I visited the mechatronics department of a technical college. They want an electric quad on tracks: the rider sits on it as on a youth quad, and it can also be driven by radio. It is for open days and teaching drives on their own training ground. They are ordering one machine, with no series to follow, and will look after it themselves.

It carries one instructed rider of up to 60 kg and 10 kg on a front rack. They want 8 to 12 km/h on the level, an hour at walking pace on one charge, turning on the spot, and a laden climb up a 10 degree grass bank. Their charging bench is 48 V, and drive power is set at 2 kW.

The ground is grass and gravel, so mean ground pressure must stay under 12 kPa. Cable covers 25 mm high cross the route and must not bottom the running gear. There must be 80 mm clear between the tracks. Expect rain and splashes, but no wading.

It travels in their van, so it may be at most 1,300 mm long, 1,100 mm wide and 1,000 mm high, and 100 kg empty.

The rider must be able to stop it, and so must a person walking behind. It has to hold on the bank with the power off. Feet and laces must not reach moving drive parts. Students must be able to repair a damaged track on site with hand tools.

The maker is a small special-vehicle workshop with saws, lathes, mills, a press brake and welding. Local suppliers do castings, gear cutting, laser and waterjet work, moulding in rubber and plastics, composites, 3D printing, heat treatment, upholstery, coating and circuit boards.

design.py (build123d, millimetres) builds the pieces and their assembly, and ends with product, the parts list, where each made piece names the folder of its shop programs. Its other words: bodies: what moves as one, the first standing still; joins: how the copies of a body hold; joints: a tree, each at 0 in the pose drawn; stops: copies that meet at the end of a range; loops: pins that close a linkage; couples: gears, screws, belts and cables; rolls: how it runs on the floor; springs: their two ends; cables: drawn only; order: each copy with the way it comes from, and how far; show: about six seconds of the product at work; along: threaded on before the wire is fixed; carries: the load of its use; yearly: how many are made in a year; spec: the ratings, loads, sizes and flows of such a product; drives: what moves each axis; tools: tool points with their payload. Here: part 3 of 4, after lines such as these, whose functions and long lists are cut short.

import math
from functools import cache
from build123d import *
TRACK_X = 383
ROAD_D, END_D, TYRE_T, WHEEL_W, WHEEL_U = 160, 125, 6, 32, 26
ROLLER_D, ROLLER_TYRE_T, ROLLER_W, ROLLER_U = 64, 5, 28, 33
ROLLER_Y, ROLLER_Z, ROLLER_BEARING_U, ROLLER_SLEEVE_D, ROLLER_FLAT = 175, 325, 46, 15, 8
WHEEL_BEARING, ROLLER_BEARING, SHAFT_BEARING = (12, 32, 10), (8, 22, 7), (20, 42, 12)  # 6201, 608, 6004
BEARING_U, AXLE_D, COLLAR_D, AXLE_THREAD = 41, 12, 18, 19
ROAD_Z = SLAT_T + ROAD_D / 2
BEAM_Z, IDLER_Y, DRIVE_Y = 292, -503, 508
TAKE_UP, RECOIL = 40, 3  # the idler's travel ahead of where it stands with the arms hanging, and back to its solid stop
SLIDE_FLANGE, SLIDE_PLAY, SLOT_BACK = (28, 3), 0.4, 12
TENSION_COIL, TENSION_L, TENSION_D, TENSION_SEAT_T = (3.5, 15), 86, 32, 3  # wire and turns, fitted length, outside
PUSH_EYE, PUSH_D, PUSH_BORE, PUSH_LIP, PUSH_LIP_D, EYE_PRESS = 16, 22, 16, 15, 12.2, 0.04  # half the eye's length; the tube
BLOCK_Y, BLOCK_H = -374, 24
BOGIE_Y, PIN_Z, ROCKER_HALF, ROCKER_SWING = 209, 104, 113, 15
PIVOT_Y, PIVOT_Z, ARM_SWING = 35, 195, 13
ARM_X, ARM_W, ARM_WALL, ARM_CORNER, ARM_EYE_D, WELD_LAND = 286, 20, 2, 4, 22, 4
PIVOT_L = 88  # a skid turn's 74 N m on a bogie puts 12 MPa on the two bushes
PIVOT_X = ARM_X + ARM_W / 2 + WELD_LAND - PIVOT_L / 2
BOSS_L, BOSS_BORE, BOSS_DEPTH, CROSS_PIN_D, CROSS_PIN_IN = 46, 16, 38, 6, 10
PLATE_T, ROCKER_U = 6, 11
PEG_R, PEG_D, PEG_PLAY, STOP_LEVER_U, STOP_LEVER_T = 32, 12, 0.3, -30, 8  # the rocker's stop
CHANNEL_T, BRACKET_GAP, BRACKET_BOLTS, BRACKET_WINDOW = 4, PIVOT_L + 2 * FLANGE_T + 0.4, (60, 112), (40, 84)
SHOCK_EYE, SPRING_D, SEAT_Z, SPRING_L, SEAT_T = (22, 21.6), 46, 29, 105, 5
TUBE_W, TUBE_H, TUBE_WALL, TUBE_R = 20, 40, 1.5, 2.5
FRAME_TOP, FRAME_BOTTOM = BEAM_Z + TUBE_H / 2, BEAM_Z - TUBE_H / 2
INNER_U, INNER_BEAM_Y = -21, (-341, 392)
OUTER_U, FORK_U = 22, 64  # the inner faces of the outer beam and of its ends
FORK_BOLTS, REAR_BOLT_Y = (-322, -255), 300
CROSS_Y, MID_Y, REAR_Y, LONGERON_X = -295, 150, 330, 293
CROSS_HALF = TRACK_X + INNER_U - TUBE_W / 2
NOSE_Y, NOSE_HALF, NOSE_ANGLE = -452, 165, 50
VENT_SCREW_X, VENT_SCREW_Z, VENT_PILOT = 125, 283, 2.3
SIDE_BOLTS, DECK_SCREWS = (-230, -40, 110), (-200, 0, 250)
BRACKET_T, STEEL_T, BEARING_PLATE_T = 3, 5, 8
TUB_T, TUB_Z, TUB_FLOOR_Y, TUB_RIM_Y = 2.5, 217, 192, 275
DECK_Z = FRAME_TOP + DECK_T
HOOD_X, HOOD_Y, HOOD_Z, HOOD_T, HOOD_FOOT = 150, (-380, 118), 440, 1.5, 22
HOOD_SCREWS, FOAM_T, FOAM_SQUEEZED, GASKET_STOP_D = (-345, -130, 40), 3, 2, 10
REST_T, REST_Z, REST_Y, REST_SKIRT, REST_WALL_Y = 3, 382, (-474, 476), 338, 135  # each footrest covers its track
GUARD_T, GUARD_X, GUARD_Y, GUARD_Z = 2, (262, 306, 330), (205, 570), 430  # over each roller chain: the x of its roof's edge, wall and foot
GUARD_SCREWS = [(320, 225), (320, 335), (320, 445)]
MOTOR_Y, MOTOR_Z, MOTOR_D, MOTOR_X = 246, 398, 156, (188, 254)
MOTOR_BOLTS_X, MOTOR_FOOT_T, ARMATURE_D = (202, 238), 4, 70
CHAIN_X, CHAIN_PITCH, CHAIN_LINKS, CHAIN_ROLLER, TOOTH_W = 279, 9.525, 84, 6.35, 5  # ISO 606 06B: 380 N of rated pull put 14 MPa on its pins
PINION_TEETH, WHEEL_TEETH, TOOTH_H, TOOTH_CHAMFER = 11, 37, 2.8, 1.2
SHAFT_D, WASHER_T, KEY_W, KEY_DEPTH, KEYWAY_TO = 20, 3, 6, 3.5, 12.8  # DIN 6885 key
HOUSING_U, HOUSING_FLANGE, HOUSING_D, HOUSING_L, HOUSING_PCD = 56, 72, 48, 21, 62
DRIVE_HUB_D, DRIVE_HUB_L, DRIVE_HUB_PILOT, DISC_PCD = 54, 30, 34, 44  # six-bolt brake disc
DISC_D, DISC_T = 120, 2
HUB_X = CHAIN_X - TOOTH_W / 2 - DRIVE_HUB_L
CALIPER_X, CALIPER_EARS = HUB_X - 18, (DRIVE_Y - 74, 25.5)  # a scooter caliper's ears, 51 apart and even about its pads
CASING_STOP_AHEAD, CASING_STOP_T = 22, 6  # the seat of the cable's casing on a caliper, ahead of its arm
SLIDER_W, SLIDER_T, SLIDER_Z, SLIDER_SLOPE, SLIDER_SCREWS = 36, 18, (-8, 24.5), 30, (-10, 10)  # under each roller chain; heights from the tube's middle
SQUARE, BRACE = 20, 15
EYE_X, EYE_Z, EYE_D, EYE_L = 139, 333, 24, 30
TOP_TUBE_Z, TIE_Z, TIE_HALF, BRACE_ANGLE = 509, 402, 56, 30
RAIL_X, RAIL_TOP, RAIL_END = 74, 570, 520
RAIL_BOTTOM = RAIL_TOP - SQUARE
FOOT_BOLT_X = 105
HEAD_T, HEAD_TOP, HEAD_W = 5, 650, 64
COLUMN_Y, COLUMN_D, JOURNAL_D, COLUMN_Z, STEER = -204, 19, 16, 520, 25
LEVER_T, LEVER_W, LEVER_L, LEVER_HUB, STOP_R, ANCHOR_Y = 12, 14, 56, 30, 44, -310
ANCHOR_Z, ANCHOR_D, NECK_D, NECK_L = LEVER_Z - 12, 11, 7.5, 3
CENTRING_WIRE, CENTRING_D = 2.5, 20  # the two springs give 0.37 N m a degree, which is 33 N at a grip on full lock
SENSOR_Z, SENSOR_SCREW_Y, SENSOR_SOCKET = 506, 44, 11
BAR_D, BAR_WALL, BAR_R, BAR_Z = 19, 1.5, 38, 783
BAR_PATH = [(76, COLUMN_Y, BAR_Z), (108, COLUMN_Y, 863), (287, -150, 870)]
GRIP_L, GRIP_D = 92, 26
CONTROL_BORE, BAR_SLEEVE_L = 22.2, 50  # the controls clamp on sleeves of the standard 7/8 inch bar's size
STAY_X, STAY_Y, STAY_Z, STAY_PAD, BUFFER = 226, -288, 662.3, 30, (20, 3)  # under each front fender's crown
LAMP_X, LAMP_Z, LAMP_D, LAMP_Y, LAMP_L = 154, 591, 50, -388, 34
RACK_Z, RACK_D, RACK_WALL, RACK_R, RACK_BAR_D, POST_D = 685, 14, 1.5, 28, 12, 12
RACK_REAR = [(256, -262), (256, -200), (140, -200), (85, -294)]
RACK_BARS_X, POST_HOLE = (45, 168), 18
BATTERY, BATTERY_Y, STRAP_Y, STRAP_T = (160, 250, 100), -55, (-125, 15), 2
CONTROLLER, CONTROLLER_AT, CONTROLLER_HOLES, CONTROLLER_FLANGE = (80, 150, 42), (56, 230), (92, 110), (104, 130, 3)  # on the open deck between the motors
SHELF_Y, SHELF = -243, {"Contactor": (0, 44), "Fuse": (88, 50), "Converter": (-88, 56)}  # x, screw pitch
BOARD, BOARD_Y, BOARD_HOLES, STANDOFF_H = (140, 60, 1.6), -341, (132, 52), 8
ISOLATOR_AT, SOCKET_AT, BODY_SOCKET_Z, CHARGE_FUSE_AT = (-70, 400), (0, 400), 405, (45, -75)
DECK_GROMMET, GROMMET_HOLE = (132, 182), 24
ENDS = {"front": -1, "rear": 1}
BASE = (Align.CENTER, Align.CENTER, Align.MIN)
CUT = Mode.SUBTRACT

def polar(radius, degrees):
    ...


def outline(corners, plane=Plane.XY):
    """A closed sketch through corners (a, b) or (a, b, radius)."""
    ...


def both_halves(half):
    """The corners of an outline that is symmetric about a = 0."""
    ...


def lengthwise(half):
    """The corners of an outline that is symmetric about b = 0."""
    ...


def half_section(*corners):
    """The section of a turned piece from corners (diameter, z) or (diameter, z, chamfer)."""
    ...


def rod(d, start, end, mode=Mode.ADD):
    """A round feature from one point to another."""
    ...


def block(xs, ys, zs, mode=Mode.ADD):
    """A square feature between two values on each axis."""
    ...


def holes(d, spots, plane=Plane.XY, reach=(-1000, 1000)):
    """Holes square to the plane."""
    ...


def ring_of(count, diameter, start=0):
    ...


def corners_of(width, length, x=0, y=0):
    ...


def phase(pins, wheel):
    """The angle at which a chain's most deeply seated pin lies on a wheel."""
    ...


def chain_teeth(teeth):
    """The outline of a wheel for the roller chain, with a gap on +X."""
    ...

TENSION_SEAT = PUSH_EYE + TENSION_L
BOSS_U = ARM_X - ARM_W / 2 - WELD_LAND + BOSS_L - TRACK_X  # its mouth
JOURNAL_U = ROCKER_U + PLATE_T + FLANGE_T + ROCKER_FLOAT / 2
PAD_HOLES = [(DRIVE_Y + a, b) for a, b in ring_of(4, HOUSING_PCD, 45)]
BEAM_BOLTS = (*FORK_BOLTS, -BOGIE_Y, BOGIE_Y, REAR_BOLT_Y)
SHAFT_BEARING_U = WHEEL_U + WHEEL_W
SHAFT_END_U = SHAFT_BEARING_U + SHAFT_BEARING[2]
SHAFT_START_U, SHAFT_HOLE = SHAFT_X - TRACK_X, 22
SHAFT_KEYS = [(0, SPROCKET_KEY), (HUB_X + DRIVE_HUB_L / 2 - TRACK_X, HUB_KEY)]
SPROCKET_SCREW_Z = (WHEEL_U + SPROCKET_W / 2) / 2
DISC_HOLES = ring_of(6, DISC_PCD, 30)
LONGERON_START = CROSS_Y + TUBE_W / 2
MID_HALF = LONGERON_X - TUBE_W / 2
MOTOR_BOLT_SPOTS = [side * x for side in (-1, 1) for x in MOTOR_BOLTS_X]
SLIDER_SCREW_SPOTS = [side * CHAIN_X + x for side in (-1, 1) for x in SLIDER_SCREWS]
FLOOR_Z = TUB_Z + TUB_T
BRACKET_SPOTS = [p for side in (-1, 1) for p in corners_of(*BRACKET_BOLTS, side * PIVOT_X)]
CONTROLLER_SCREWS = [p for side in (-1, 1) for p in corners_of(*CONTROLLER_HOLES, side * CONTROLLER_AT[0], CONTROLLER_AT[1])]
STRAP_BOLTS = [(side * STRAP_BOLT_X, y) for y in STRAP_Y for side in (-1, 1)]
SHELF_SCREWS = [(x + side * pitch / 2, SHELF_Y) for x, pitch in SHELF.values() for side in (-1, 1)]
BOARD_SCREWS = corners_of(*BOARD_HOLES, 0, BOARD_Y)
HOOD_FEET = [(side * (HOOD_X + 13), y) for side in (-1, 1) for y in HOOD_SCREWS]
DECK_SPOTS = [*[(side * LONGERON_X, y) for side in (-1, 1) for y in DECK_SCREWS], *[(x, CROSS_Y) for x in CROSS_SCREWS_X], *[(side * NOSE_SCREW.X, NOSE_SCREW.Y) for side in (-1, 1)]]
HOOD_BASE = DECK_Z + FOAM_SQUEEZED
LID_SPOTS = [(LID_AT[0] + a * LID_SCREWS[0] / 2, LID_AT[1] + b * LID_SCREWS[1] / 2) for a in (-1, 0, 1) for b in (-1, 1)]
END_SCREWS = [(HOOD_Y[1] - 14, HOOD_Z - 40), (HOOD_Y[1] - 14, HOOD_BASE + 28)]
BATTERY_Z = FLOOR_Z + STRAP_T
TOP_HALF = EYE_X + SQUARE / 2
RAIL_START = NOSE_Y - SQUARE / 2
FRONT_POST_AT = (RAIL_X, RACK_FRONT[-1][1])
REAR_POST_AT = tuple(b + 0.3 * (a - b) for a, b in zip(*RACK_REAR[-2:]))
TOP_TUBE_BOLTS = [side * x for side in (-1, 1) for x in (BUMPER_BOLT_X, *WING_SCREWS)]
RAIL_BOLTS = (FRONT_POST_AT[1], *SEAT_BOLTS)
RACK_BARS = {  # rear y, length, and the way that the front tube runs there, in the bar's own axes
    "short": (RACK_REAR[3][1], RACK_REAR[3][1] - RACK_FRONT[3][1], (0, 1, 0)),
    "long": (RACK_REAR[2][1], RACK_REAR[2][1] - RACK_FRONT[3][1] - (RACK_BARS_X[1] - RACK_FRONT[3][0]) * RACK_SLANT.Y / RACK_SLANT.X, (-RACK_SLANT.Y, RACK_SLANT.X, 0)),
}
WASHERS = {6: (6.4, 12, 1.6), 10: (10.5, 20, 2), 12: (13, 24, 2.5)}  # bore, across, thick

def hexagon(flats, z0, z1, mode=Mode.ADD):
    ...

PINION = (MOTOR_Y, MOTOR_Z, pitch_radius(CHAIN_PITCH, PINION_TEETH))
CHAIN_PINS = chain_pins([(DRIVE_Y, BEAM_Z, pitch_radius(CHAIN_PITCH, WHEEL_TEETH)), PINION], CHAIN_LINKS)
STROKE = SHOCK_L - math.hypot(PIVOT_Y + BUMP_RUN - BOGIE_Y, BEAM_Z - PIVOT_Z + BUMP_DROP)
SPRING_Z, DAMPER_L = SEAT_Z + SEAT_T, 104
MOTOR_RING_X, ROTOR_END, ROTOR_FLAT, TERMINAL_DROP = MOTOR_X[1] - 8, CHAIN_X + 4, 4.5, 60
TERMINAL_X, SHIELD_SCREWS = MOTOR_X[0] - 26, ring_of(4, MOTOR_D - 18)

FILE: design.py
def make_motor_rotor():
    a, b = MOTOR_X
    with BuildPart() as rotor:
        revolve(half_section((0, a + 0.1), (17, a + 0.1), (17, a + 12), (ARMATURE_D, a + 12), (ARMATURE_D, b - 12), (17, b - 12), (17, b + 3), (12, b + 3), (12, ROTOR_END - 1), (8, ROTOR_END - 1), (8, ROTOR_END + 11, 0.6), (0, ROTOR_END + 11)))
        block((ROTOR_FLAT, 7), (-7, 7), (b + 3, ROTOR_END), CUT)
    return rotor.part


def make_pinion():
    with BuildPart() as pinion:
        extrude(Plane.XY.offset(CHAIN_X - TOOTH_W / 2) * chain_teeth(PINION_TEETH), TOOTH_W)
        revolve(half_section((0, MOTOR_X[1] + 3), (28, MOTOR_X[1] + 3, 1), (28, CHAIN_X - 8, 1), (21, CHAIN_X - 8), (21, ROTOR_END), (0, ROTOR_END)))
        with BuildSketch():
            Circle(6.01)
            split(bisect_by=Plane.YZ.offset(ROTOR_FLAT + 0.01), keep=Keep.BOTTOM)
        extrude(amount=300, mode=CUT)
    return pinion.part


def make_brake_disc():
    with BuildPart() as disc:
        Cylinder(DISC_D / 2, DISC_T, align=BASE)
        holes(DRIVE_HUB_PILOT, [(0, 0)])
        holes(5.3, DISC_HOLES)
        holes(16, ring_of(6, 68))
        holes(5, ring_of(18, DISC_D - 16))
    return disc.part


CALIPER_AXIS_Y, CALIPER_L, DISC_Z = DRIVE_Y - DISC_D / 2 + 8, 28, HUB_X - DISC_T - CALIPER_X - STEEL_T


def make_caliper():
    """Its ears lie on the caliper plate; x runs back from the pads' centre."""
    y, z = CALIPER_EARS[0] - CALIPER_AXIS_Y, CALIPER_EARS[1]
    with BuildPart() as caliper:
        extrude(outline(lengthwise([(y - 8, z + 8, 6), (y + 8, z + 8, 6), (y + 8, 15)])), 9)
        extrude(outline(lengthwise([(y - 4, 15, 4), (14, 15, 12)])), CALIPER_L)
        block((-12, 20), (-20, 20), (DISC_Z - 0.4, DISC_Z + DISC_T + 0.4), CUT)
        holes(6, [(y, -z), (y, z)])
        holes(12, [(0, 0)], reach=(DISC_Z, 50))
    return caliper.part


def make_caliper_arm():
    """The cable turns it, and its ramp pushes the pad."""
    with BuildPart() as arm:
        extrude(outline(both_halves([(9, -9, 8), (4, 34, 3)]), Plane.XY.offset(CALIPER_L + 0.1)), 4)
        rod(11.9, (0, 0, DISC_Z + DISC_T + 0.4), (0, 0, CALIPER_L + 1))
    return arm.part


def make_caliper_stop():
    """The caliper's lug in which the cable's casing ends."""
    line = CALIPER_L + 2
    with BuildPart() as stop:
        extrude(outline([(3, CALIPER_L), (15, CALIPER_L), (15, line - 5), (CALIPER_LEVER + 5, line - 5, 4), (CALIPER_LEVER + 5, line + 5, 4), (3, line + 5, 4)], Plane.YZ), CASING_STOP_T / 2, both=True)
        holes(CABLE_BORE, [(CALIPER_LEVER, line)], Plane.YZ)
    return stop.part


# ================================================================ bought units: hand controls; z runs inward from the bar's end, y is up
PERCH_Z, BRAKE_PIVOT, LEVER_BALL, THUMB_PIVOT = GRIP_L + 3, (30, GRIP_L + 10), (72, 10), (0, GRIP_L + 40)

NIPPLE, CALIPER_LEVER, LEVER_PULL = (17, 4), 30, 24  # the two cables lie this far from the lever's pivot and to each side of it
ADJUSTER_L, CABLE_BORE, PERCH_END = 30, 5.1, BRAKE_PIVOT[1] + 32
POD_SCREW, THROTTLE_SCREW, PERCH_SCREW = ((7, -15.5, PERCH_Z + 18), (1, 0, 0)), ((7, 16, THUMB_PIVOT[1] - 3), (1, 0, 0)), ((-17, -7, PERCH_Z + 8), (0, -1, 0))  # under the head, and the way out


def clamp_slit(head, out):
    """The bore for the bar's sleeve, slit on one side, with an M5 screw across the slit."""
    head, out = Vector(head), Vector(out)
    holes(CONTROL_BORE, [(0, 0)])
    with Locations(Plane((0, 0, head.Z), x_dir=head - out * head.dot(out) - Vector(0, 0, head.Z), z_dir=out)):
        Box(40, 60, 1, align=(Align.MIN, Align.CENTER, Align.CENTER), mode=CUT)
    rod(9, head, head + out * 30, CUT)
    rod(5.5, head, head - out * 7, CUT)
    rod(5, head, head - out * 18, CUT)


def make_grip():
    ribs = [c for z in range(10, GRIP_L - 10, 12) for c in ((GRIP_D - 1.5, z), (GRIP_D, z + 1), (GRIP_D, z + 9), (GRIP_D - 1.5, z + 10))]
    with BuildPart() as grip:
        revolve(half_section((0, -3), (GRIP_D + 3, -3, 1), (GRIP_D + 3, 4, 1), (GRIP_D - 1.5, 4), *ribs, (GRIP_D - 1.5, GRIP_L - 4), (GRIP_D + 10, GRIP_L - 4, 1), (GRIP_D + 10, GRIP_L, 1), (BAR_D, GRIP_L), (BAR_D, 0), (0, 0)))
        with BuildSketch(Plane.XY.offset(8)), PolarLocations(GRIP_D / 2, 10):
            Rectangle(1.2, 2)
        extrude(amount=GRIP_L - 14, mode=CUT)
    return grip.part


def make_brake_perch():
    x, z = BRAKE_PIVOT
    with BuildPart() as perch:
        rod(CONTROL_BORE + 8, (0, 0, PERCH_Z), (0, 0, PERCH_Z + 16))
        extrude(outline([(0, PERCH_Z), (x + 8, PERCH_Z, 6), (x + 26, z + 12, 4), (x + 26, PERCH_END, 3), (x - 2, PERCH_END, 3), (x - 2, PERCH_Z + 16), (0, PERCH_Z + 16)], Plane.XZ), 8, both=True)
        block((x - 11, x + 30), (-3.1, 3.1), (PERCH_Z - 5, z + 14), CUT)
        rod(5, (x, -8, z), (x, 9, z))
        holes(5, [(x + NIPPLE[0], side * NIPPLE[1]) for side in (-1, 1)], reach=(z - 8, z + 40))
        block((-23, 0), (-7, 9), (PERCH_Z + 1, PERCH_Z + 15))
        clamp_slit(*PERCH_SCREW)
    return perch.part


def make_perch_adjuster():
    """The barrel in which a cable's casing ends."""
    with BuildPart() as barrel:
        revolve(half_section((CABLE_BORE, 0), (6.2, 0), (6.2, ADJUSTER_L - 6), (7.2, ADJUSTER_L - 6, 0.3), (7.2, ADJUSTER_L, 0.3), (CABLE_BORE, ADJUSTER_L)))
    return barrel.part


def make_cable_adjuster():
    """It sits in a cable's casing, and evens the two brakes."""
    with BuildPart() as adjuster:
        hexagon(8, -ADJUSTER_L / 2, ADJUSTER_L / 2)
        holes(CABLE_BORE, [(0, 0)])
    return adjuster.part


def make_brake_lever():
    x, z = BRAKE_PIVOT
    with BuildPart() as lever:
        extrude(outline([(x - 7, z + 7, 6), (x + 21, z + 8, 4), (x + 22, 62, 60), (LEVER_BALL[0] + 3, LEVER_BALL[1]), (LEVER_BALL[0] - 3, LEVER_BALL[1]), (x + 13, 62, 60), (x + 9, z - 12, 8), (x - 7, z - 7, 6)], Plane.XZ), 3, both=True)
        with Locations((LEVER_BALL[0], 0, LEVER_BALL[1])):
            Sphere(7)
        holes(5.1, [BRAKE_PIVOT], Plane.XZ)
    return lever.part


def make_throttle():
    x, z = THUMB_PIVOT
    with BuildPart() as throttle:
        with Locations((0, 4, z - 3)):
            Box(42, 42, 32)
        fillet(throttle.edges(), 8)
        rod(6, (x, -12, z), (x, -24, z))
        clamp_slit(*THROTTLE_SCREW)
    return throttle.part


def make_thumb_lever():
    x, z = THUMB_PIVOT
    with BuildPart() as lever:
        extrude(outline([(x - 7, z + 7, 6), (x + 8, z + 7, 6), (x + 44, z - 22, 4), (x + 44, z - 44, 4), (x + 32, z - 44, 4), (x + 28, z - 20, 6), (x - 7, z - 7, 6)], Plane.XZ.offset(17.1)), 6)
        holes(6.1, [THUMB_PIVOT], Plane.XZ)
    return lever.part


def make_switch_pod():
    with BuildPart() as pod:
        with Locations((0, -1, PERCH_Z + 18)):
            Box(40, 44, 36)
        fillet(pod.edges(), 9)
        block((-24, -18), (-8, 4), (PERCH_Z + 10, PERCH_Z + 26))  # forward, reverse and radio
        clamp_slit(*POD_SCREW)
    return pod.part


def make_kill_button():
    with BuildPart() as button:
        block((-6, 6), (21, 28), (PERCH_Z + 11, PERCH_Z + 25))
        fillet(button.edges().group_by(Axis.Y)[-1], 2)
    return button.part


# ================================================================ bought units: electrics
def make_headlamp():
    with BuildPart() as lamp:
        revolve(half_section((0, -18), (8, -18, 0.5), (8, 0), (LAMP_D, 0, 3), (LAMP_D, LAMP_L - 2), (0, LAMP_L - 2)))
    return lamp.part


def make_lamp_lens():
    with BuildPart() as lens:
        revolve(outline([(0, LAMP_L - 2), (LAMP_D / 2, LAMP_L - 2), (LAMP_D / 2, LAMP_L + 2), (LAMP_D / 4, LAMP_L + 7, 50), (0, LAMP_L + 7)], Plane.XZ))
    return lens.part


def panel_part(thread, depth, *above):
    """A switch or socket with a threaded barrel below the panel's face."""
    revolve(half_section((0, -depth), (thread - 3, -depth), (thread - 3, -16), (thread, -16), (thread, 0), *above))


def make_key_switch():
    with BuildPart() as switch:
        panel_part(16, 26, (23, 0), (23, 5, 2), (12, 5), (12, 9, 1), (0, 9))
        extrude(outline(both_halves([(4, 9), (4, 14), (10, 16, 3), (10, 34, 8)]), Plane.YZ), 1.5, both=True)
    return switch.part


def make_stop_button():
    with BuildPart() as button:
        panel_part(22, 40, (30, 0), (30, 8), (18, 8), (18, 16), (40, 16, 1), (40, 27, 5), (0, 27))
    return button.part


def make_isolator():
    with BuildPart() as isolator:
        panel_part(22, 44, (40, 0), (40, 6, 1), (18, 6), (18, 16), (0, 16))
        block((-22, 22), (-4, 4), (14, 26))
    return isolator.part


def make_charge_socket():
    with BuildPart() as socket:
        panel_part(16, 24, (21, 0), (21, 9, 1), (13, 9), (13, 2), (0, 2))
    return socket.part


def make_socket_cap():
    """Its bore is 3 % smaller than the socket's rim, which it grips."""
    with BuildPart() as cap:
        revolve(half_section((20.4, 1), (25, 1), (25, 12, 1), (0, 12), (0, 9), (20.4, 9)))
    return cap.part


PLUG_L = 54


def make_body_socket():
    with BuildPart() as socket:
        panel_part(22, 24, (28, 0), (28, 3), (20, 3), (20, 14, 0.5), (14, 14), (14, 5), (0, 5))
    return socket.part


def make_body_plug():
    """Its ring screws on the socket."""
    with BuildPart() as part:
        revolve(half_section((0, 5), (13.8, 5, 0.5), (13.8, 14), (20, 14), (20, 4), (27, 4, 1), (27, 22, 1), (22, 22), (22, 42), (14, PLUG_L), (0, PLUG_L)))
    return part.part


def make_steering_sensor():
    with BuildPart() as sensor:
        revolve(half_section((0, -18), (28, -18, 1), (28, 0), (10, 0), (10, 9), (6.1, 9), (6.1, -10), (0, -10)))
    return sensor.part


def make_sensor_shaft():
    with BuildPart() as shaft:
        rod(6, (0, 0, -10), (0, 0, COLUMN_Z + 9 - SENSOR_Z))
    return shaft.part


CENTRING_L = COLUMN_Y - ANCHOR_Y


def make_centring_spring():
    wire, d, loop = CENTRING_WIRE, CENTRING_D, (NECK_D + CENTRING_WIRE + 0.5) / 2
    with BuildPart() as spring:
        half = [(0, loop), (wire / 2, loop), (wire / 2, 9), (d / 2, 15)]
        inside = [(0, CENTRING_L - 12), (d / 2 - wire, CENTRING_L - 17), (d / 2 - wire, 17), (0, 12)]
        revolve(outline([*half, *[(r, CENTRING_L - y) for r, y in half[::-1]], *inside]), Axis.Y)
        for y in (0.25, CENTRING_L - 0.25):
            with Locations((0, y, 0)):
                Torus(loop, wire / 2 + 0.01)
    return spring.part


POST_H, RECEIVER, SPLICE, CHARGE_FUSE = 6, (44, 24, 14), (56, 26, 20), (24, 50, 16)


def unit_box(size, screws=(), terminals=()):
    """A cased unit with tapped holes underneath and its terminals on top."""
    with BuildPart() as unit:
        Box(*size, align=BASE)
        fillet(unit.edges(), 3)
        for x, y, across in terminals:
            rod(across, (x, y, size[2]), (x, y, size[2] + POST_H))
        if screws:
            holes(4, screws, reach=(0, 9))
    return unit.part


BATTERY_POSTS = {"plus": (30, -105, 12), "minus": (-30, -105, 12), "charge": (60, -105, 10)}
CONTROLLER_POSTS = {"plus": (26, -16, 12), "minus": (26, 0, 12), "signal": (26, 16, 10)}
MOTOR_LEADS = {"phases": (8, 10), "halls": (-8, 6)}  # place along the controller's outer side and the motor's terminal box, and diameter
CHARGE_FUSE_POSTS = {"in": (0, 15, 10), "out": (0, -15, 10)}
SHELF_UNITS = {  # size and terminals
    "Contactor": ((60, 50, 56), {"in": (18, 16, 12), "out": (-18, 16, 12), "coil": (0, -16, 8)}),
    "Fuse": ((66, 30, 24), {"in": (-20, 0, 10), "out": (20, 0, 10)}),
    "Converter": ((74, 58, 30), {"plus": (20, 16, 8), "minus": (-20, 16, 8), "out": (0, -18, 8)}),
}


def make_battery():
    return unit_box(BATTERY, terminals=BATTERY_POSTS.values())


def make_controller():
    """Its supply plugs in from above, and its motor at the side."""
    x, _, z = CONTROLLER
    with BuildPart() as controller:
        add(unit_box(CONTROLLER, terminals=CONTROLLER_POSTS.values()))
        Box(*CONTROLLER_FLANGE, align=BASE)
        holes(5.5, corners_of(*CONTROLLER_HOLES))
        for y, d in MOTOR_LEADS.values():
            rod(d + 4, (x / 2, y, z - 12), (x / 2 + POST_H, y, z - 12))
        for fin in range(-30, 11, 10):
            block((fin - 2.5, fin + 2.5), (-65, 65), (z - 8, z), CUT)
    return controller.part


def shelf_unit(name):
    size, posts = SHELF_UNITS[name]
    return unit_box(size, [(side * SHELF[name][1] / 2, 0) for side in (-1, 1)], terminals=posts.values())


def make_receiver():
    return unit_box(RECEIVER, terminals=[(-14, 0, 8)])


def make_charge_fuse():
    return unit_box(CHARGE_FUSE, terminals=CHARGE_FUSE_POSTS.values())


# ================================================================ where each copy sits, what it moves with, and when it goes in
places, bodies, joins, joints, stops, loops, couples, springs, drives, rolling = {}, {"frame": []}, [], [], [], [], [], [], [], []
tracks = {}  # for each side: its drive joint, its sprocket and its track
UP, DOWN, AHEAD, BACK, ACROSS = (0, 0, 1), (0, 0, -1), (0, -1, 0), (0, 1, 0), (1, 0, 0)
HERE = Location()


def fit(piece, place=HERE, body="frame", **joined):
    """Notes a copy and its joins (kind = the other copies), and gives its name."""
    places.setdefault(piece, []).append(place)
    name = f"{piece}-{len(places[piece])}"
    bodies.setdefault(body, []).append(name)
    joins.extend([name, other, kind] for kind, others in joined.items() for other in ([others] if isinstance(others, str) else others))
    return name


def at(origin, z=UP, x=None):
    return Location(Plane(origin, x_dir=x, z_dir=z))


def across(side, u, y, z, way=1):
    """On a track unit, with the piece's z pointing outward (way = 1) or inward."""
    return at((side * (TRACK_X + u), y, z), (side * way, 0, 0), BACK)


def upright(x, y=0, z=0):
    """With the piece's x along the vehicle and its y up."""
    return at((x, y, z), ACROSS, BACK)


def put(names, way=None, travel=40, **more):
    step = {"put": [names] if isinstance(names, str) else list(names), **more}
    return {**step, "from": list(way), "travel": travel} if way else step


def group(name, steps, way=None, travel=40, **more):
    return [{"group": name, "steps": steps}, put("@" + name, way, travel, **more)]


def hinge(name, on, origin, axis=ACROSS, **more):
    joints.append({"name": name, "type": "hinge", "on": on, "moves": name, "at": list(origin), "axis": list(axis), **more})

def twin_wheel(kind, side, y, z, carrier, name):
    """Both wheels of a station, each on two bearings and turned by the track: the steps for each way."""
    disc, tread = {"road": ("Road wheel", "Road tyre"), "idler": ("Idler wheel", "End tyre"), "roller": ("Return roller", "Roller tyre")}[kind]
    size, u, bearing_u, width = ("Roller", ROLLER_U, ROLLER_BEARING_U, ROLLER_BEARING[2]) if kind == "roller" else ("Wheel", WHEEL_U, BEARING_U, WHEEL_BEARING[2])
    steps, (drive, driver, track) = {}, tracks[side]
    for way, body in ((1, f"{name} outer"), (-1, f"{name} inner")):
        out, back = (side * way, 0, 0), (-side * way, 0, 0)
        face, seat = (across(side, way * v, y, z, way) for v in (u, bearing_u))
        wheel = fit(disc, face, body)
        tyre_copy = fit(tread, face, body, press=wheel)
        far, near = ([fit(f"{size} bearing outer", place, body, press=wheel), fit(f"{size} bearing inner", place, carrier)] for place in (seat, face))
        spacer = fit(f"{size} bearing spacer", face * Pos(0, 0, width), carrier)
        move = {"path": [[14 * out[0], 0, 0], [0, 0, 70]]} if kind == "roller" else {"way": out, "travel": 65}
        steps[way] = group(wheel, [put(wheel), put(tyre_copy, out), put(far, out, 20), put(spacer, back, 20), put(near, back, 15)], **move)
        hinge(body, carrier, seat.position)
        couples.append({"follows": body, "drive": drive, "between": [tyre_copy, driver], "belt": track})
        if kind == "road":
            rolling.append([body, tyre_copy])
    return steps


def main_frame():
    """Welded in a jig, then powder coated."""
    steps, beams = [], {}
    rear = fit("Rear cross member", Pos(-CROSS_HALF, REAR_Y, BEAM_Z))
    longerons = [fit("Longeron", at((s * LONGERON_X, LONGERON_START, BEAM_Z), x=BACK), weld=rear) for s in (-1, 1)]
    middle = fit("Middle cross member", Pos(-MID_HALF, MID_Y, BEAM_Z), weld=longerons)
    front = fit("Front cross member", Pos(-CROSS_HALF, CROSS_Y, BEAM_Z), weld=longerons)
    nose = fit("Nose tube", Pos(-NOSE_HALF, NOSE_Y, BEAM_Z))
    run, rise = polar(1, NOSE_ANGLE)
    diagonals = [fit("Nose diagonal", at((s * NOSE_HALF, NOSE_Y, BEAM_Z), (0, 0, s), (s * run, rise, 0)), weld=[front, nose]) for s in (-1, 1)]
    liners = {(x, y): fit("Long liner M6", Pos(x, y, FRAME_BOTTOM), weld=tube) for y, tube in ((MID_Y, middle), (REAR_Y, rear)) for x in MOTOR_BOLT_SPOTS}
    steps += [put(rear), put(longerons, UP, 50), put([middle, front], UP, 50), put(diagonals, UP, 50), put(nose, UP, 50),
              put([*liners.values(), *[fit("Long liner M8", Pos(s * FOOT_BOLT_X, REAR_Y, FRAME_BOTTOM), weld=rear) for s in (-1, 1)]], UP, 50),
              *[put([fit("Short liner M6", at((s * MID_HALF, y, BEAM_Z), (s, 0, 0)), weld=tube) for y in SIDE_BOLTS], (s, 0, 0), 30) for s, tube in zip((-1, 1), longerons)]]
    for s in (-1, 1):
        beams[s] = fit("Inner beam", at((s * (TRACK_X + INNER_U), INNER_BEAM_Y[0], BEAM_Z), x=BACK), weld=[front, rear])
    steps.append(put(beams.values(), UP, 50))
    steps += [put([fit("Short liner M8", across(s, INNER_U - TUBE_W / 2, y, BEAM_Z), weld=beams[s]) for y in BEAM_BOLTS], (s, 0, 0), 30) for s in (-1, 1)]
    steps.append(put([*[fit("Bearing plate", across(s, 0, 0, BEAM_Z), weld=beams[s]) for s in (-1, 1)],
                      *[fit("Caliper plate", upright(s * (CALIPER_X + STEEL_T / 2) - STEEL_T / 2, 0, BEAM_Z), weld=rear) for s in (-1, 1)]], UP, 80))
    steps.append(put([*[fit("Roller sleeve", at((s * TRACK_X, e * ROLLER_Y, ROLLER_Z), (s, 0, 0), UP), weld=beams[s]) for s in (-1, 1) for e in (-1, 1)],
                      *[fit("Eye lug", Pos(s * EYE_X, NOSE_Y, FRAME_TOP), weld=nose) for s in (-1, 1)]], UP))
    hangers = {s: fit("Arm hanger", at((0, 0, 0), x=(s, 0, 0)), weld=tube) for s, tube in zip((-1, 1), longerons)}
    steps += [put([fit("Weld nut", at((*spot, FRAME_BOTTOM), DOWN), weld=name) for spot, name in liners.items()], DOWN), put(hangers.values(), DOWN),
              put([fit("Weld nut", Pos(x, y, FLOOR_Z + CHANNEL_T), weld=name) for s, name in hangers.items() for x, y in corners_of(*BRACKET_BOLTS, s * PIVOT_X)], UP, 15),
              put([fit("Vent screw", at((s * VENT_SCREW_X, NOSE_Y - TUBE_W / 2, VENT_SCREW_Z), AHEAD)) for s in (-1, 1)], AHEAD, 15),
              put([fit("Chain slider", Pos(s * CHAIN_X, REAR_Y + TUBE_W / 2, BEAM_Z)) for s in (-1, 1)], BACK),
              put([fit("Slider screw", at((x, REAR_Y + TUBE_W / 2 + SLIDER_T, BEAM_Z), BACK)) for x in SLIDER_SCREW_SPOTS], BACK)]
    return steps


def tub_unit():
    """The tub with the battery; the arm brackets clamp it to the hangers."""
    battery = fit("Battery", Pos(0, BATTERY_Y, BATTERY_Z))
    steps = group("tub", [
        put(fit("Tub")),
        put(fit("Battery tray", Pos(0, BATTERY_Y, FLOOR_Z)), UP, 100),
        put(battery, UP, 100),
        put([*[fit("Strap pad", Pos(0, y, BATTERY_Z + BATTERY[2]), glue=battery) for y in STRAP_Y], fit("Charge fuse", Pos(*CHARGE_FUSE_AT, BATTERY_Z + BATTERY[2]), glue=battery)], UP),
        put([fit("Battery strap", Pos(0, y, BATTERY_Z)) for y in STRAP_Y], UP, 120),
        put([fit("Floor bolt", at((x, y, TUB_Z), DOWN)) for x, y in STRAP_BOLTS], DOWN),
        put([fit("Nut M6", Pos(x, y, BATTERY_Z + STRAP_T)) for x, y in STRAP_BOLTS], UP),
    ], DOWN, 120)
    return [*steps, put([fit("Arm bracket", Pos(s * PIVOT_X, 0, TUB_Z)) for s in (-1, 1)], DOWN),
            put([fit("Floor bolt", at((x, y, TUB_Z - CHANNEL_T), DOWN)) for x, y in BRACKET_SPOTS], DOWN, 60)]


def swing_arm(s, e, body):
    """The welded arm with its bushes, and the welded rocker pin in its boss: the arm, the stop peg and the steps."""
    y, out, inward = e * BOGIE_Y, (s, 0, 0), (-s, 0, 0)
    on_pivot = lambda x, way: at((s * x, e * PIVOT_Y, PIVOT_Z), (s * way, 0, 0))
    # The stop lever hangs plumb when the arm is half way up.
    hang = Vector(0, *polar(1, -90 - e * ARM_SWING / 2))
    on_pin = lambda u: at((s * (TRACK_X + u), y, PIN_Z), out, hang)
    arm = fit("Swing arm", at((s * ARM_X, e * PIVOT_Y, PIVOT_Z), (-e, 0, 0), (0, y - e * PIVOT_Y, PIN_Z - PIVOT_Z)), body)
    tube, boss = fit("Pivot tube", on_pivot(PIVOT_X - PIVOT_L / 2, 1), body, weld=arm), fit("Arm boss", on_pin(BOSS_U), body, weld=arm)
    pin = fit("Rocker pin", on_pin(0), body)
    lever = fit("Stop lever", on_pin(STOP_LEVER_U), body, weld=pin)
    peg = fit("Stop peg", on_pin(0) * Pos(PEG_R, 0, 0), body, weld=lever)
    cross_pin = fit("Cross pin", at(on_pin(BOSS_U - CROSS_PIN_IN).position - hang * ARM_EYE_D / 2, hang), body, press=pin)
    return arm, peg, [put(arm), put([tube, boss], inward, 100), *group(pin, [put(pin), put(lever, out, 70), put(peg, out)], out, 45), put(cross_pin, hang, 25),
                      *[put(fit("Pivot bush", on_pivot(PIVOT_X + way * PIVOT_L / 2, way), body, press=tube), (s * way, 0, 0), 15) for way in (1, -1)],
                      put(fit("Pivot sleeve", on_pivot(PIVOT_X - BRACKET_GAP / 2, 1)), inward, 100)]


def bogie(side, s, end, e):
    """Arm, rocker, shock and four road wheels, built aside and hung in the arm bracket."""
    arm_body, rocker, shock, piston = (f"{side} {end} {what}" for what in ("arm", "rocker", "shock", "shock rod"))
    y, out, inward = e * BOGIE_Y, (s, 0, 0), (-s, 0, 0)
    pivot, pin_at, eye_at = (s * PIVOT_X, e * PIVOT_Y, PIVOT_Z), (s * TRACK_X, y, PIN_Z), (s * TRACK_X, y, BEAM_Z)
    stations, plates = (y - ROCKER_HALF, y + ROCKER_HALF), {}
    for way in (-1, 1):
        plate = fit("Rocker plate", upright(s * (TRACK_X + way * (ROCKER_U + PLATE_T / 2)) - PLATE_T / 2, y, PIN_Z), rocker)
        bush = fit("Pivot bush", across(s, way * (ROCKER_U + PLATE_T), y, PIN_Z, way), rocker, press=plate)
        plates[way] = plate, group(plate, [put(plate), put(bush, (s * way, 0, 0), 15)], (s * way, 0, 0), 70)
    steps = [put([fit("Road axle", across(s, 0, v, ROAD_Z), rocker) for v in stations]), *plates[-1][1], *plates[1][1]]
    hinge(arm_body, "frame", pivot, (e, 0, 0), range=[0, ARM_SWING], holds_by="load")
    tilts = [v * ROCKER_SWING - e * ARM_SWING / 2 for v in (-1, 1)]
    hinge(rocker, arm_body, pin_at, range=tilts, after={arm_body: ARM_SWING}, holds_by="load")
    wheels = [twin_wheel("road", s, v, ROAD_Z, rocker, f"{side} road wheel {2 + e + k}") for k, v in enumerate(stations)]
    for way in (1, -1):
        steps.append(put([fit("Wheel spacer", across(s, way * (ROCKER_U + PLATE_T), v, ROAD_Z, way), rocker) for v in stations], (s * way, 0, 0), 60))
        steps += [step for fitted in wheels for step in fitted[way]]
        steps.append(put([fit("Wheel nut", across(s, way * (BEARING_U + WHEEL_BEARING[2]), v, ROAD_Z, way), rocker) for v in stations], (s * way, 0, 0), 20))
    unit = [fit(f"{end.title()} shock body", Pos(*eye_at), shock), fit(f"{end.title()} shock rod", Pos(*pin_at), piston), fit(f"{end.title()} spring", Pos(s * TRACK_X, y, PIN_Z + SPRING_Z), piston)]
    arm, peg, lever = swing_arm(s, e, arm_body)
    steps += [put(unit, UP, 100), *group(arm, lever, inward, 120),
              put(fit("Shaft washer", across(s, JOURNAL_U, y, PIN_Z), arm_body), out, 60), put(fit("Nut M8", across(s, JOURNAL_U + WASHER_T, y, PIN_Z), arm_body), out, 60)]
    hinge(shock, "frame", eye_at)
    joints.append({"name": piston, "type": "slide", "on": shock, "moves": piston, "at": list(pin_at), "axis": list(UP), "range": [0, STROKE]})
    loops.append({"between": [piston, arm_body], "at": list(pin_at), "axis": list(ACROSS)})
    stops.extend([*({"joint": arm_body, "at": v, "between": unit[:2]} for v in (0, ARM_SWING)), *({"joint": rocker, "at": v, "between": [plates[-1][0], peg]} for v in tilts)])
    springs.append({"copy": unit[2], "from": [piston, [s * TRACK_X, y, PIN_Z + SPRING_Z]], "to": [shock, [s * TRACK_X, y, PIN_Z + SPRING_Z + SPRING_L]]})
    half = BRACKET_GAP / 2 + CHANNEL_T
    return [*group(arm_body, steps, DOWN, 120),
            put(fit("Pivot bolt", at((s * (PIVOT_X - half), *pivot[1:]), inward)), inward, 120), put(fit("Nut M8", at((s * (PIVOT_X + half), *pivot[1:]), out)), out, 15),
            put(fit("Shock sleeve", across(s, 0, y, BEAM_Z)), out)]


def shaft_bearing(s, way, drive, plate_t):
    """A housing with its bearing, and the four screws that hold it to a plate."""
    seat = across(s, way * SHAFT_BEARING_U, DRIVE_Y, BEAM_Z, way)
    housing = fit("Bearing housing", across(s, way * HOUSING_U, DRIVE_Y, BEAM_Z, way))
    rings = [fit("Shaft bearing outer", seat, press=housing), fit("Shaft bearing inner", seat, drive)]
    screws = [fit("Housing screw", across(s, way * (FORK_U + plate_t), y, BEAM_Z + z, way)) for y, z in PAD_HOLES]
    return [*group(housing, [put(housing), put(rings, (-s * way, 0, 0), 20)], (-s * way, 0, 0), 30), put(screws, (s * way, 0, 0), 40)]


def drive_shaft(side, s):
    """Shaft, sprocket, support wheels, and the hub with chain wheel and brake disc."""
    body, out, inward = f"{side} track", (s, 0, 0), (-s, 0, 0)
    on_shaft = lambda u, way=1: across(s, u, DRIVE_Y, BEAM_Z, way)
    shaft, sprocket = fit("Drive shaft", on_shaft(0), body), fit("Track sprocket", on_shaft(0), body)
    set_screw = lambda u: fit("Set screw", at((s * (TRACK_X + u), DRIVE_Y + SHAFT_D / 2 - KEY_DEPTH + KEY_W + 8, BEAM_Z), BACK), body)
    steps = [put(shaft), put(fit("Sprocket key", on_shaft(0), body), BACK, 15), put(sprocket, out, 110), put(set_screw(SPROCKET_SCREW_Z), BACK, 15)]
    for way in (1, -1):
        wheel = fit("Support wheel", on_shaft(way * WHEEL_U, way), body)
        steps += group(wheel, [put(wheel), put(fit("End tyre", on_shaft(way * WHEEL_U, way), body, press=wheel), out)], (s * way, 0, 0), 130)
    tracks[s] = body, sprocket, fit("Track", upright(s * TRACK_X))
    u = HUB_X - TRACK_X
    wheel, bolts = fit("Chain wheel", on_shaft(u + DRIVE_HUB_L), body), [(DRIVE_Y + a, BEAM_Z + b) for a, b in DISC_HOLES]
    hub = [put(fit("Drive hub", on_shaft(u), body)), put(wheel, out), put(fit("Brake disc", on_shaft(u - DISC_T), body), inward),
           put([fit("Hub bolt", across(s, u - DISC_T, y, z, -1), body) for y, z in bolts], inward, 50), put([fit("Nut M5", across(s, u + DRIVE_HUB_L + TOOTH_W, y, z), body) for y, z in bolts], out)]
    hinge(body, "frame", (s * TRACK_X, DRIVE_Y, BEAM_Z))
    seat = at((s * (CALIPER_X + STEEL_T), CALIPER_AXIS_Y, BEAM_Z), out, BACK)
    upward = Rot(0, 0, 90 - 90 * s)
    caliper = [fit("Caliper", seat), fit("Caliper arm", seat * upward, f"{side} brake"), fit("Caliper stop", seat * Pos(-CASING_STOP_AHEAD, 0, 0) * upward)]
    hinge(f"{side} brake", "frame", seat.position, range=[0, LEVER_PULL * NIPPLE[0] / CALIPER_LEVER], holds_by="hand")
    return wheel, [
        *shaft_bearing(s, -1, body, BEARING_PLATE_T), *group(shaft, steps, out, 130), put(fit("Hub spacer", on_shaft(-SHAFT_END_U, -1), body), inward, 80), put(fit("Hub key", on_shaft(SHAFT_KEYS[1][0]), body), BACK, 15),
        *group(wheel, hub, inward, 60), put(fit("Shaft washer", on_shaft(SHAFT_START_U, -1), body), inward), put(fit("Pin screw", on_shaft(SHAFT_START_U - WASHER_T, -1), body), inward),
        put(set_screw(SHAFT_KEYS[1][0]), BACK, 20), put(caliper, path=[[0, -32, 0], [0, 0, 90]]),
        put([fit("Caliper screw", at((s * CALIPER_X, CALIPER_EARS[0], BEAM_Z + v * CALIPER_EARS[1]), inward)) for v in (-1, 1)], inward, 20)]


def idler_unit(side, s):
    """The idler with its tensioner, built aside and screwed into the tension block as it slides into the forks."""
    slide = f"{side} tensioner"
    on_axle = lambda u, way: across(s, way * u, IDLER_Y, BEAM_Z, way)
    in_line = lambda back, way=1: at((s * TRACK_X, IDLER_Y + back, BEAM_Z), (0, way, 0), ACROSS)
    tube, jack, seat = fit("Push tube", in_line(0), slide), fit("Jack screw", in_line(0)), fit("Tension seat", in_line(TENSION_SEAT))
    spring = fit("Tension spring", in_line(PUSH_EYE), slide)
    steps = [put(tube), put(jack, AHEAD, 170), put(spring, BACK, 130), put(seat, BACK, 50), put(fit("Wheel nut", in_line(TENSION_SEAT + TENSION_SEAT_T)), BACK, 45),
             put(fit("Lock nut", in_line(BLOCK_Y - IDLER_Y, -1)), BACK, 25), put(fit("Idler axle", on_axle(0, 1), slide, press=tube), (s, 0, 0), 110)]
    fitted = twin_wheel("idler", s, IDLER_Y, BEAM_Z, slide, f"{side} idler")
    for way in (1, -1):
        steps += [*fitted[way], put(fit("Idler spacer", on_axle(0, way), slide), (s * way, 0, 0))]
    steps, face = group(slide, steps, AHEAD, 220), FORK_U + PLATE_T + SLIDE_PLAY
    steps += [put(fit(name, on_axle(u, way), slide), (s * way, 0, 0), 25) for way in (1, -1) for name, u in (("Idler washer", face), ("Wheel nut", face + WASHERS[12][2]))]
    joints.insert(0, {"name": slide, "type": "slide", "on": "frame", "moves": slide, "at": list(in_line(0).position), "axis": list(BACK), "range": [-TAKE_UP, RECOIL]})
    stops.extend([{"joint": slide, "at": -TAKE_UP, "between": [tube, jack]}, {"joint": slide, "at": RECOIL, "between": [tube, seat]}])
    springs.append({"copy": spring, "from": [slide, list(in_line(PUSH_EYE).position)], "to": ["frame", list(in_line(TENSION_SEAT).position)]})
    return steps


def track_unit(side, s):
    out, inward, drive = (s, 0, 0), (-s, 0, 0), f"{side} track"
    chain_wheel, steps = drive_shaft(side, s)
    track = tracks[s][2]
    for end, e in ENDS.items():
        steps += bogie(side, s, end, e)
    face = INNER_U + TUBE_W / 2
    fork, beam = fit("Inner fork", across(s, 0, 0, BEAM_Z)), fit("Outer beam", across(s, 0, 0, BEAM_Z))
    spacers = [fit("Tension block", across(s, 0, 0, BEAM_Z)), fit("Fork spacer", across(s, face + PLATE_T, FORK_BOLTS[1], BEAM_Z)), fit("Beam spacer", across(s, face, REAR_BOLT_Y, BEAM_Z))]
    steps += [put(fork, UP, 90), put(spacers, out),
              *group(beam, [put(beam), *shaft_bearing(s, 1, drive, PLATE_T)], out, 60),
              put(fit("Shaft washer", across(s, SHAFT_END_U, DRIVE_Y, BEAM_Z), drive), out), put(fit("Pin screw", across(s, SHAFT_END_U + WASHER_T, DRIVE_Y, BEAM_Z), drive), out),
              put([fit("Beam bolt", across(s, OUTER_U + PLATE_T, y, BEAM_Z)) for y in BEAM_BOLTS], out, 80),
              put([fit("Nut M8", across(s, face - TUBE_W, y, BEAM_Z, -1)) for y in BEAM_BOLTS], inward, 14)]
    for end, e in ENDS.items():
        fitted = twin_wheel("roller", s, e * ROLLER_Y, ROLLER_Z, "frame", f"{side} {end} roller")
        u = ROLLER_BEARING_U + ROLLER_BEARING[2]
        steps += [*fitted[1], *fitted[-1], put(fit("Roller bolt", across(s, u, e * ROLLER_Y, ROLLER_Z)), out, 130), put(fit("Nut M8", across(s, -u, e * ROLLER_Y, ROLLER_Z, -1)), inward, 16)]
    return chain_wheel, [*steps, *idler_unit(side, s), put(track, in_place="wound")]  # opened at one hinge pin, laid round the wheels, drawn together against the spring and pinned shut


def motor_unit(side, s, chain_wheel):
    body, out = f"{side} motor", (s, 0, 0)
    seat = at((0, MOTOR_Y, MOTOR_Z), out, (0, s, 0))
    turned = at((0, MOTOR_Y, MOTOR_Z), out, (0, *polar(1, phase(CHAIN_PINS, PINION))))
    motor, pinion = [fit("Motor case", seat), fit("Motor shield", seat), fit("Motor rotor", turned, body)], fit("Pinion", turned, body)
    motor += [fit("Shield screw", seat * Pos(*spot, MOTOR_X[1])) for spot in SHIELD_SCREWS]
    chain = fit("Chain", upright(s * CHAIN_X))
    hinge(body, "frame", (s * CHAIN_X, MOTOR_Y, MOTOR_Z))
    couples.append({"follows": body, "drive": f"{side} track", "between": [pinion, chain_wheel], "belt": chain})
    # 6.4 N m at 1500 rpm through 37:11 and a chain that loses 4%
    drives.append({"joint": f"{side} track", "by": [motor[0], motor[2]], "rated": 20.6, "peak": 41, "speed": 2675, "brake": True})
    return [*group(body, [put(motor), put(pinion, out), put(fit("Nut M8", turned * Pos(0, 0, ROTOR_END), body), out)], UP, 60),
            *[put([fit(name, Pos(s * x, y, DECK_Z + MOTOR_FOOT_T + rise)) for x in MOTOR_BOLTS_X for y in (MID_Y, REAR_Y)], UP, 60) for name, rise in (("Motor washer", 0), ("Motor bolt", WASHERS[6][2]))],
            put(chain, in_place="wound"),  # closed by its joining link
            put(fit(f"{side.title()} chain guard"), UP, 130), put([fit("Hood screw", Pos(s * x, y, REST_Z + GUARD_T)) for x, y in GUARD_SCREWS], UP, 20)]


def panel_fitting(piece, thread, origin, out, t):
    """A switch or socket from outside, and its nut from inside."""
    inward = tuple(-v for v in out)
    return [put(fit(piece, at(origin, out)), out, 50), put(fit(f"Panel nut M{thread}", at(Vector(origin) - Vector(out) * t, inward)), inward, 50 if thread > 16 else 30)]


def controller_seat(s):
    return at((s * CONTROLLER_AT[0], CONTROLLER_AT[1], DECK_Z), x=(s, 0, 0))


BODY_SOCKET = at((0, HOOD_Y[1] + 2 * HOOD_T, BODY_SOCKET_Z), BACK)


def deck_unit():
    """The deck with the switchgear and the control board; the controllers screw on from above."""
    deck = fit("Deck")
    steps = [put(deck), put([fit("Clinch nut M5", at((x, y, FRAME_TOP), DOWN), press=deck) for x, y in HOOD_FEET + CONTROLLER_SCREWS], DOWN),
             put([fit("Stand-off", Pos(x, y, FRAME_TOP), press=deck) for x, y in BOARD_SCREWS], DOWN),
             put([fit("Grommet", Pos(s * DECK_GROMMET[0], DECK_GROMMET[1], FRAME_TOP), snap=deck) for s in (-1, 1)], UP, 10),
             put([*[fit(name, Pos(x, SHELF_Y, DECK_Z)) for name, (x, _) in SHELF.items()], fit("Control board", Pos(0, BOARD_Y, FRAME_TOP + STANDOFF_H))], UP),
             put([fit("Unit screw", at((x, y, FRAME_TOP), DOWN)) for x, y in SHELF_SCREWS], DOWN),
             put([fit("Board screw", Pos(x, y, FRAME_TOP + STANDOFF_H + BOARD[2])) for x, y in BOARD_SCREWS], UP)]
    return [*group("deck", steps, UP, 80), put([fit("Sheet screw", Pos(x, y, DECK_Z)) for x, y in DECK_SPOTS], UP, 20),
            put([fit("Controller", controller_seat(s)) for s in (-1, 1)], UP), put([fit("Panel screw", Pos(x, y, DECK_Z + CONTROLLER_FLANGE[2])) for x, y in CONTROLLER_SCREWS], UP, 50)]


def hood_unit():
    """The hood's three fittings are wired through the opening in its side, before the lid goes on."""
    hood, on_wall = fit("Hood"), lambda x, spot, way=ACROSS: at((x, *spot), way)
    steps = [put(hood), put([fit("Clinch nut M5", on_wall(HOOD_X - HOOD_T, spot, (-1, 0, 0)), press=hood) for spot in LID_SPOTS], (-1, 0, 0), 15), put(fit("Hood end"), BACK, 110),
             *[put([fit("Sheet screw", on_wall(s * (HOOD_X + HOOD_T), spot, (s, 0, 0))) for spot in END_SCREWS], (s, 0, 0), 20) for s in (-1, 1)],
             *panel_fitting("Isolator", 22, (HOOD_X, *ISOLATOR_AT), ACROSS, HOOD_T), *panel_fitting("Charge socket", 16, (HOOD_X, *SOCKET_AT), ACROSS, HOOD_T),
             put(fit("Socket cap", on_wall(HOOD_X, SOCKET_AT), press="Charge socket-1"), ACROSS, 15), *panel_fitting("Body socket", 22, BODY_SOCKET.position, BACK, HOOD_T)]
    return [put(fit("Hood gasket"), UP, 90), put([fit("Gasket stop", Pos(x, y, DECK_Z)) for x, y in HOOD_FEET], UP, 10),
            *group("hood", steps, UP, 180), put([fit("Hood screw", Pos(x, y, HOOD_BASE + HOOD_T)) for x, y in HOOD_FEET], UP, 20),
            put(fit("Lid gasket"), ACROSS, 20), put([fit("Gasket stop", on_wall(HOOD_X, spot)) for spot in LID_SPOTS], ACROSS, 10), put(fit("Hood lid"), ACROSS, 20),
            put([fit("Hood screw", on_wall(HOOD_X + FOAM_SQUEEZED + HOOD_T, spot)) for spot in LID_SPOTS], ACROSS, 20)]


def upper_frame():
    """Welded in a jig, then powder coated."""
    both, (run, rise) = (-1, 1), polar(1, BRACE_ANGLE)
    top = fit("Top tube", Pos(-TOP_HALF, NOSE_Y, TOP_TUBE_Z))
    uprights = {s: fit("Upright", at((s * EYE_X, NOSE_Y, EYE_Z), BACK, UP), weld=top) for s in both}
    eyes = [fit("Frame eye", at((s * EYE_X - EYE_L / 2, NOSE_Y, EYE_Z), ACROSS), weld=uprights[s]) for s in both]
    braces = [fit("Brace", at((s * TIE_HALF, NOSE_Y, TIE_Z), (0, s, 0), (s * run, 0, -rise)), weld=uprights[s]) for s in both]
    tie = fit("Brace tie", at((-TIE_HALF, NOSE_Y, TIE_Z), BACK, ACROSS), weld=braces)
    fronts = {s: fit("Front post", at((s * RAIL_X, NOSE_Y, TOP_TUBE_Z + SQUARE / 2), BACK, UP), weld=top) for s in both}
    rails = {s: fit("Seat rail", at((s * RAIL_X, RAIL_START, RAIL_TOP - SQUARE / 2), x=BACK), weld=fronts[s]) for s in both}
    rears = [fit("Rear post", at((s * RAIL_X, REAR_Y, DECK_Z + STEEL_T), BACK, UP), weld=rails[s]) for s in both]
    bracket, plate = fit("Head bracket", Pos(0, COLUMN_Y, HEAD_TOP), weld=rails.values()), fit("Head plate", Pos(0, COLUMN_Y, RAIL_BOTTOM - HEAD_T), weld=rails.values())
    lamps = [fit("Lamp bracket", at((0, LAMP_Y + 3 + BRACKET_T * (s > 0), 0), (0, -s, 0), (s, 0, 0)), weld=rails[s]) for s in both]
    stays = {s: fit("Cowl stay", at((0, STAY_Y, 0), x=(s, 0, 0)), weld=rails[s]) for s in both}
    return plate, bracket, stays, [
        put(top), put([fit("Short liner M6", at((x, RAIL_START, TOP_TUBE_Z), BACK), weld=top) for x in TOP_TUBE_BOLTS], AHEAD), put(uprights.values(), DOWN), put(eyes, DOWN),
        put(braces, AHEAD), put(tie, AHEAD), put(fronts.values(), UP), put(rails.values(), UP),
        put([fit("Short liner M6", Pos(s * RAIL_X, y, RAIL_BOTTOM), weld=rails[s]) for s in both for y in RAIL_BOLTS], UP), put(rears, DOWN),
        put([fit("Foot bar", Pos(0, REAR_Y, DECK_Z), weld=rears), plate], DOWN), put([bracket, *lamps, *stays.values()], UP, 60), put(fit("Tail plate", at((0, RAIL_END + BRACKET_T, 0), AHEAD, ACROSS), weld=rails.values()), BACK)]


def rack():
    front = fit("Rack front", Pos(0, 0, RACK_Z))
    rear = fit("Rack rear", Pos(0, 0, RACK_Z), weld=front)
    bars = [fit(f"{size.title()} rack bar", at((s * x, RACK_BARS[size][0], RACK_Z), (0, 0, s), AHEAD)) for size, x in zip(RACK_BARS, RACK_BARS_X) for s in (-1, 1)]
    joins.extend([bar, tube, "weld"] for bar in bars for tube in (front, rear))
    slant = Vector(RACK_REAR[2]) - Vector(RACK_REAR[3])
    posts = [*[fit("Front rack post", Pos(s * FRONT_POST_AT[0], FRONT_POST_AT[1], RAIL_TOP), weld=front) for s in (-1, 1)],
             *[fit("Rear rack post", at((s * REAR_POST_AT[0], REAR_POST_AT[1], RAIL_BOTTOM), x=(s * slant.X, slant.Y, 0)), weld=rear) for s in (-1, 1)]]
    return [*group("rack", [put(front), put(bars, BACK, 20), put(rear, BACK), put(posts, DOWN)], UP, 140),
            put([*[fit("Rail bolt", at((s * FRONT_POST_AT[0], FRONT_POST_AT[1], RAIL_BOTTOM), DOWN)) for s in (-1, 1)],
                 *[fit("Floor bolt", at((s * REAR_POST_AT[0], REAR_POST_AT[1], RAIL_BOTTOM - HEAD_T), DOWN)) for s in (-1, 1)]], DOWN)]


def bar_end(s, turn=0):
    """The axes of a control on the bar: x points ahead on the left and back on the right, until it is turned."""
    tip, bend = (Vector(s * x, y, z) for x, y, z in BAR_PATH[:0:-1])
    return at(tip, bend - tip, Vector(UP).cross(bend - tip)) * Rot(0, 0, turn)


PERCH, THROTTLE, POD = bar_end(-1, 212), bar_end(-1), bar_end(1)
ADJUSTERS = {-1: at((-12, -260, 798), (4, -0.5, -3)), 1: at((-8, -250, 810), (4, -0.5, -3))}  # in the right and the left brake's cable
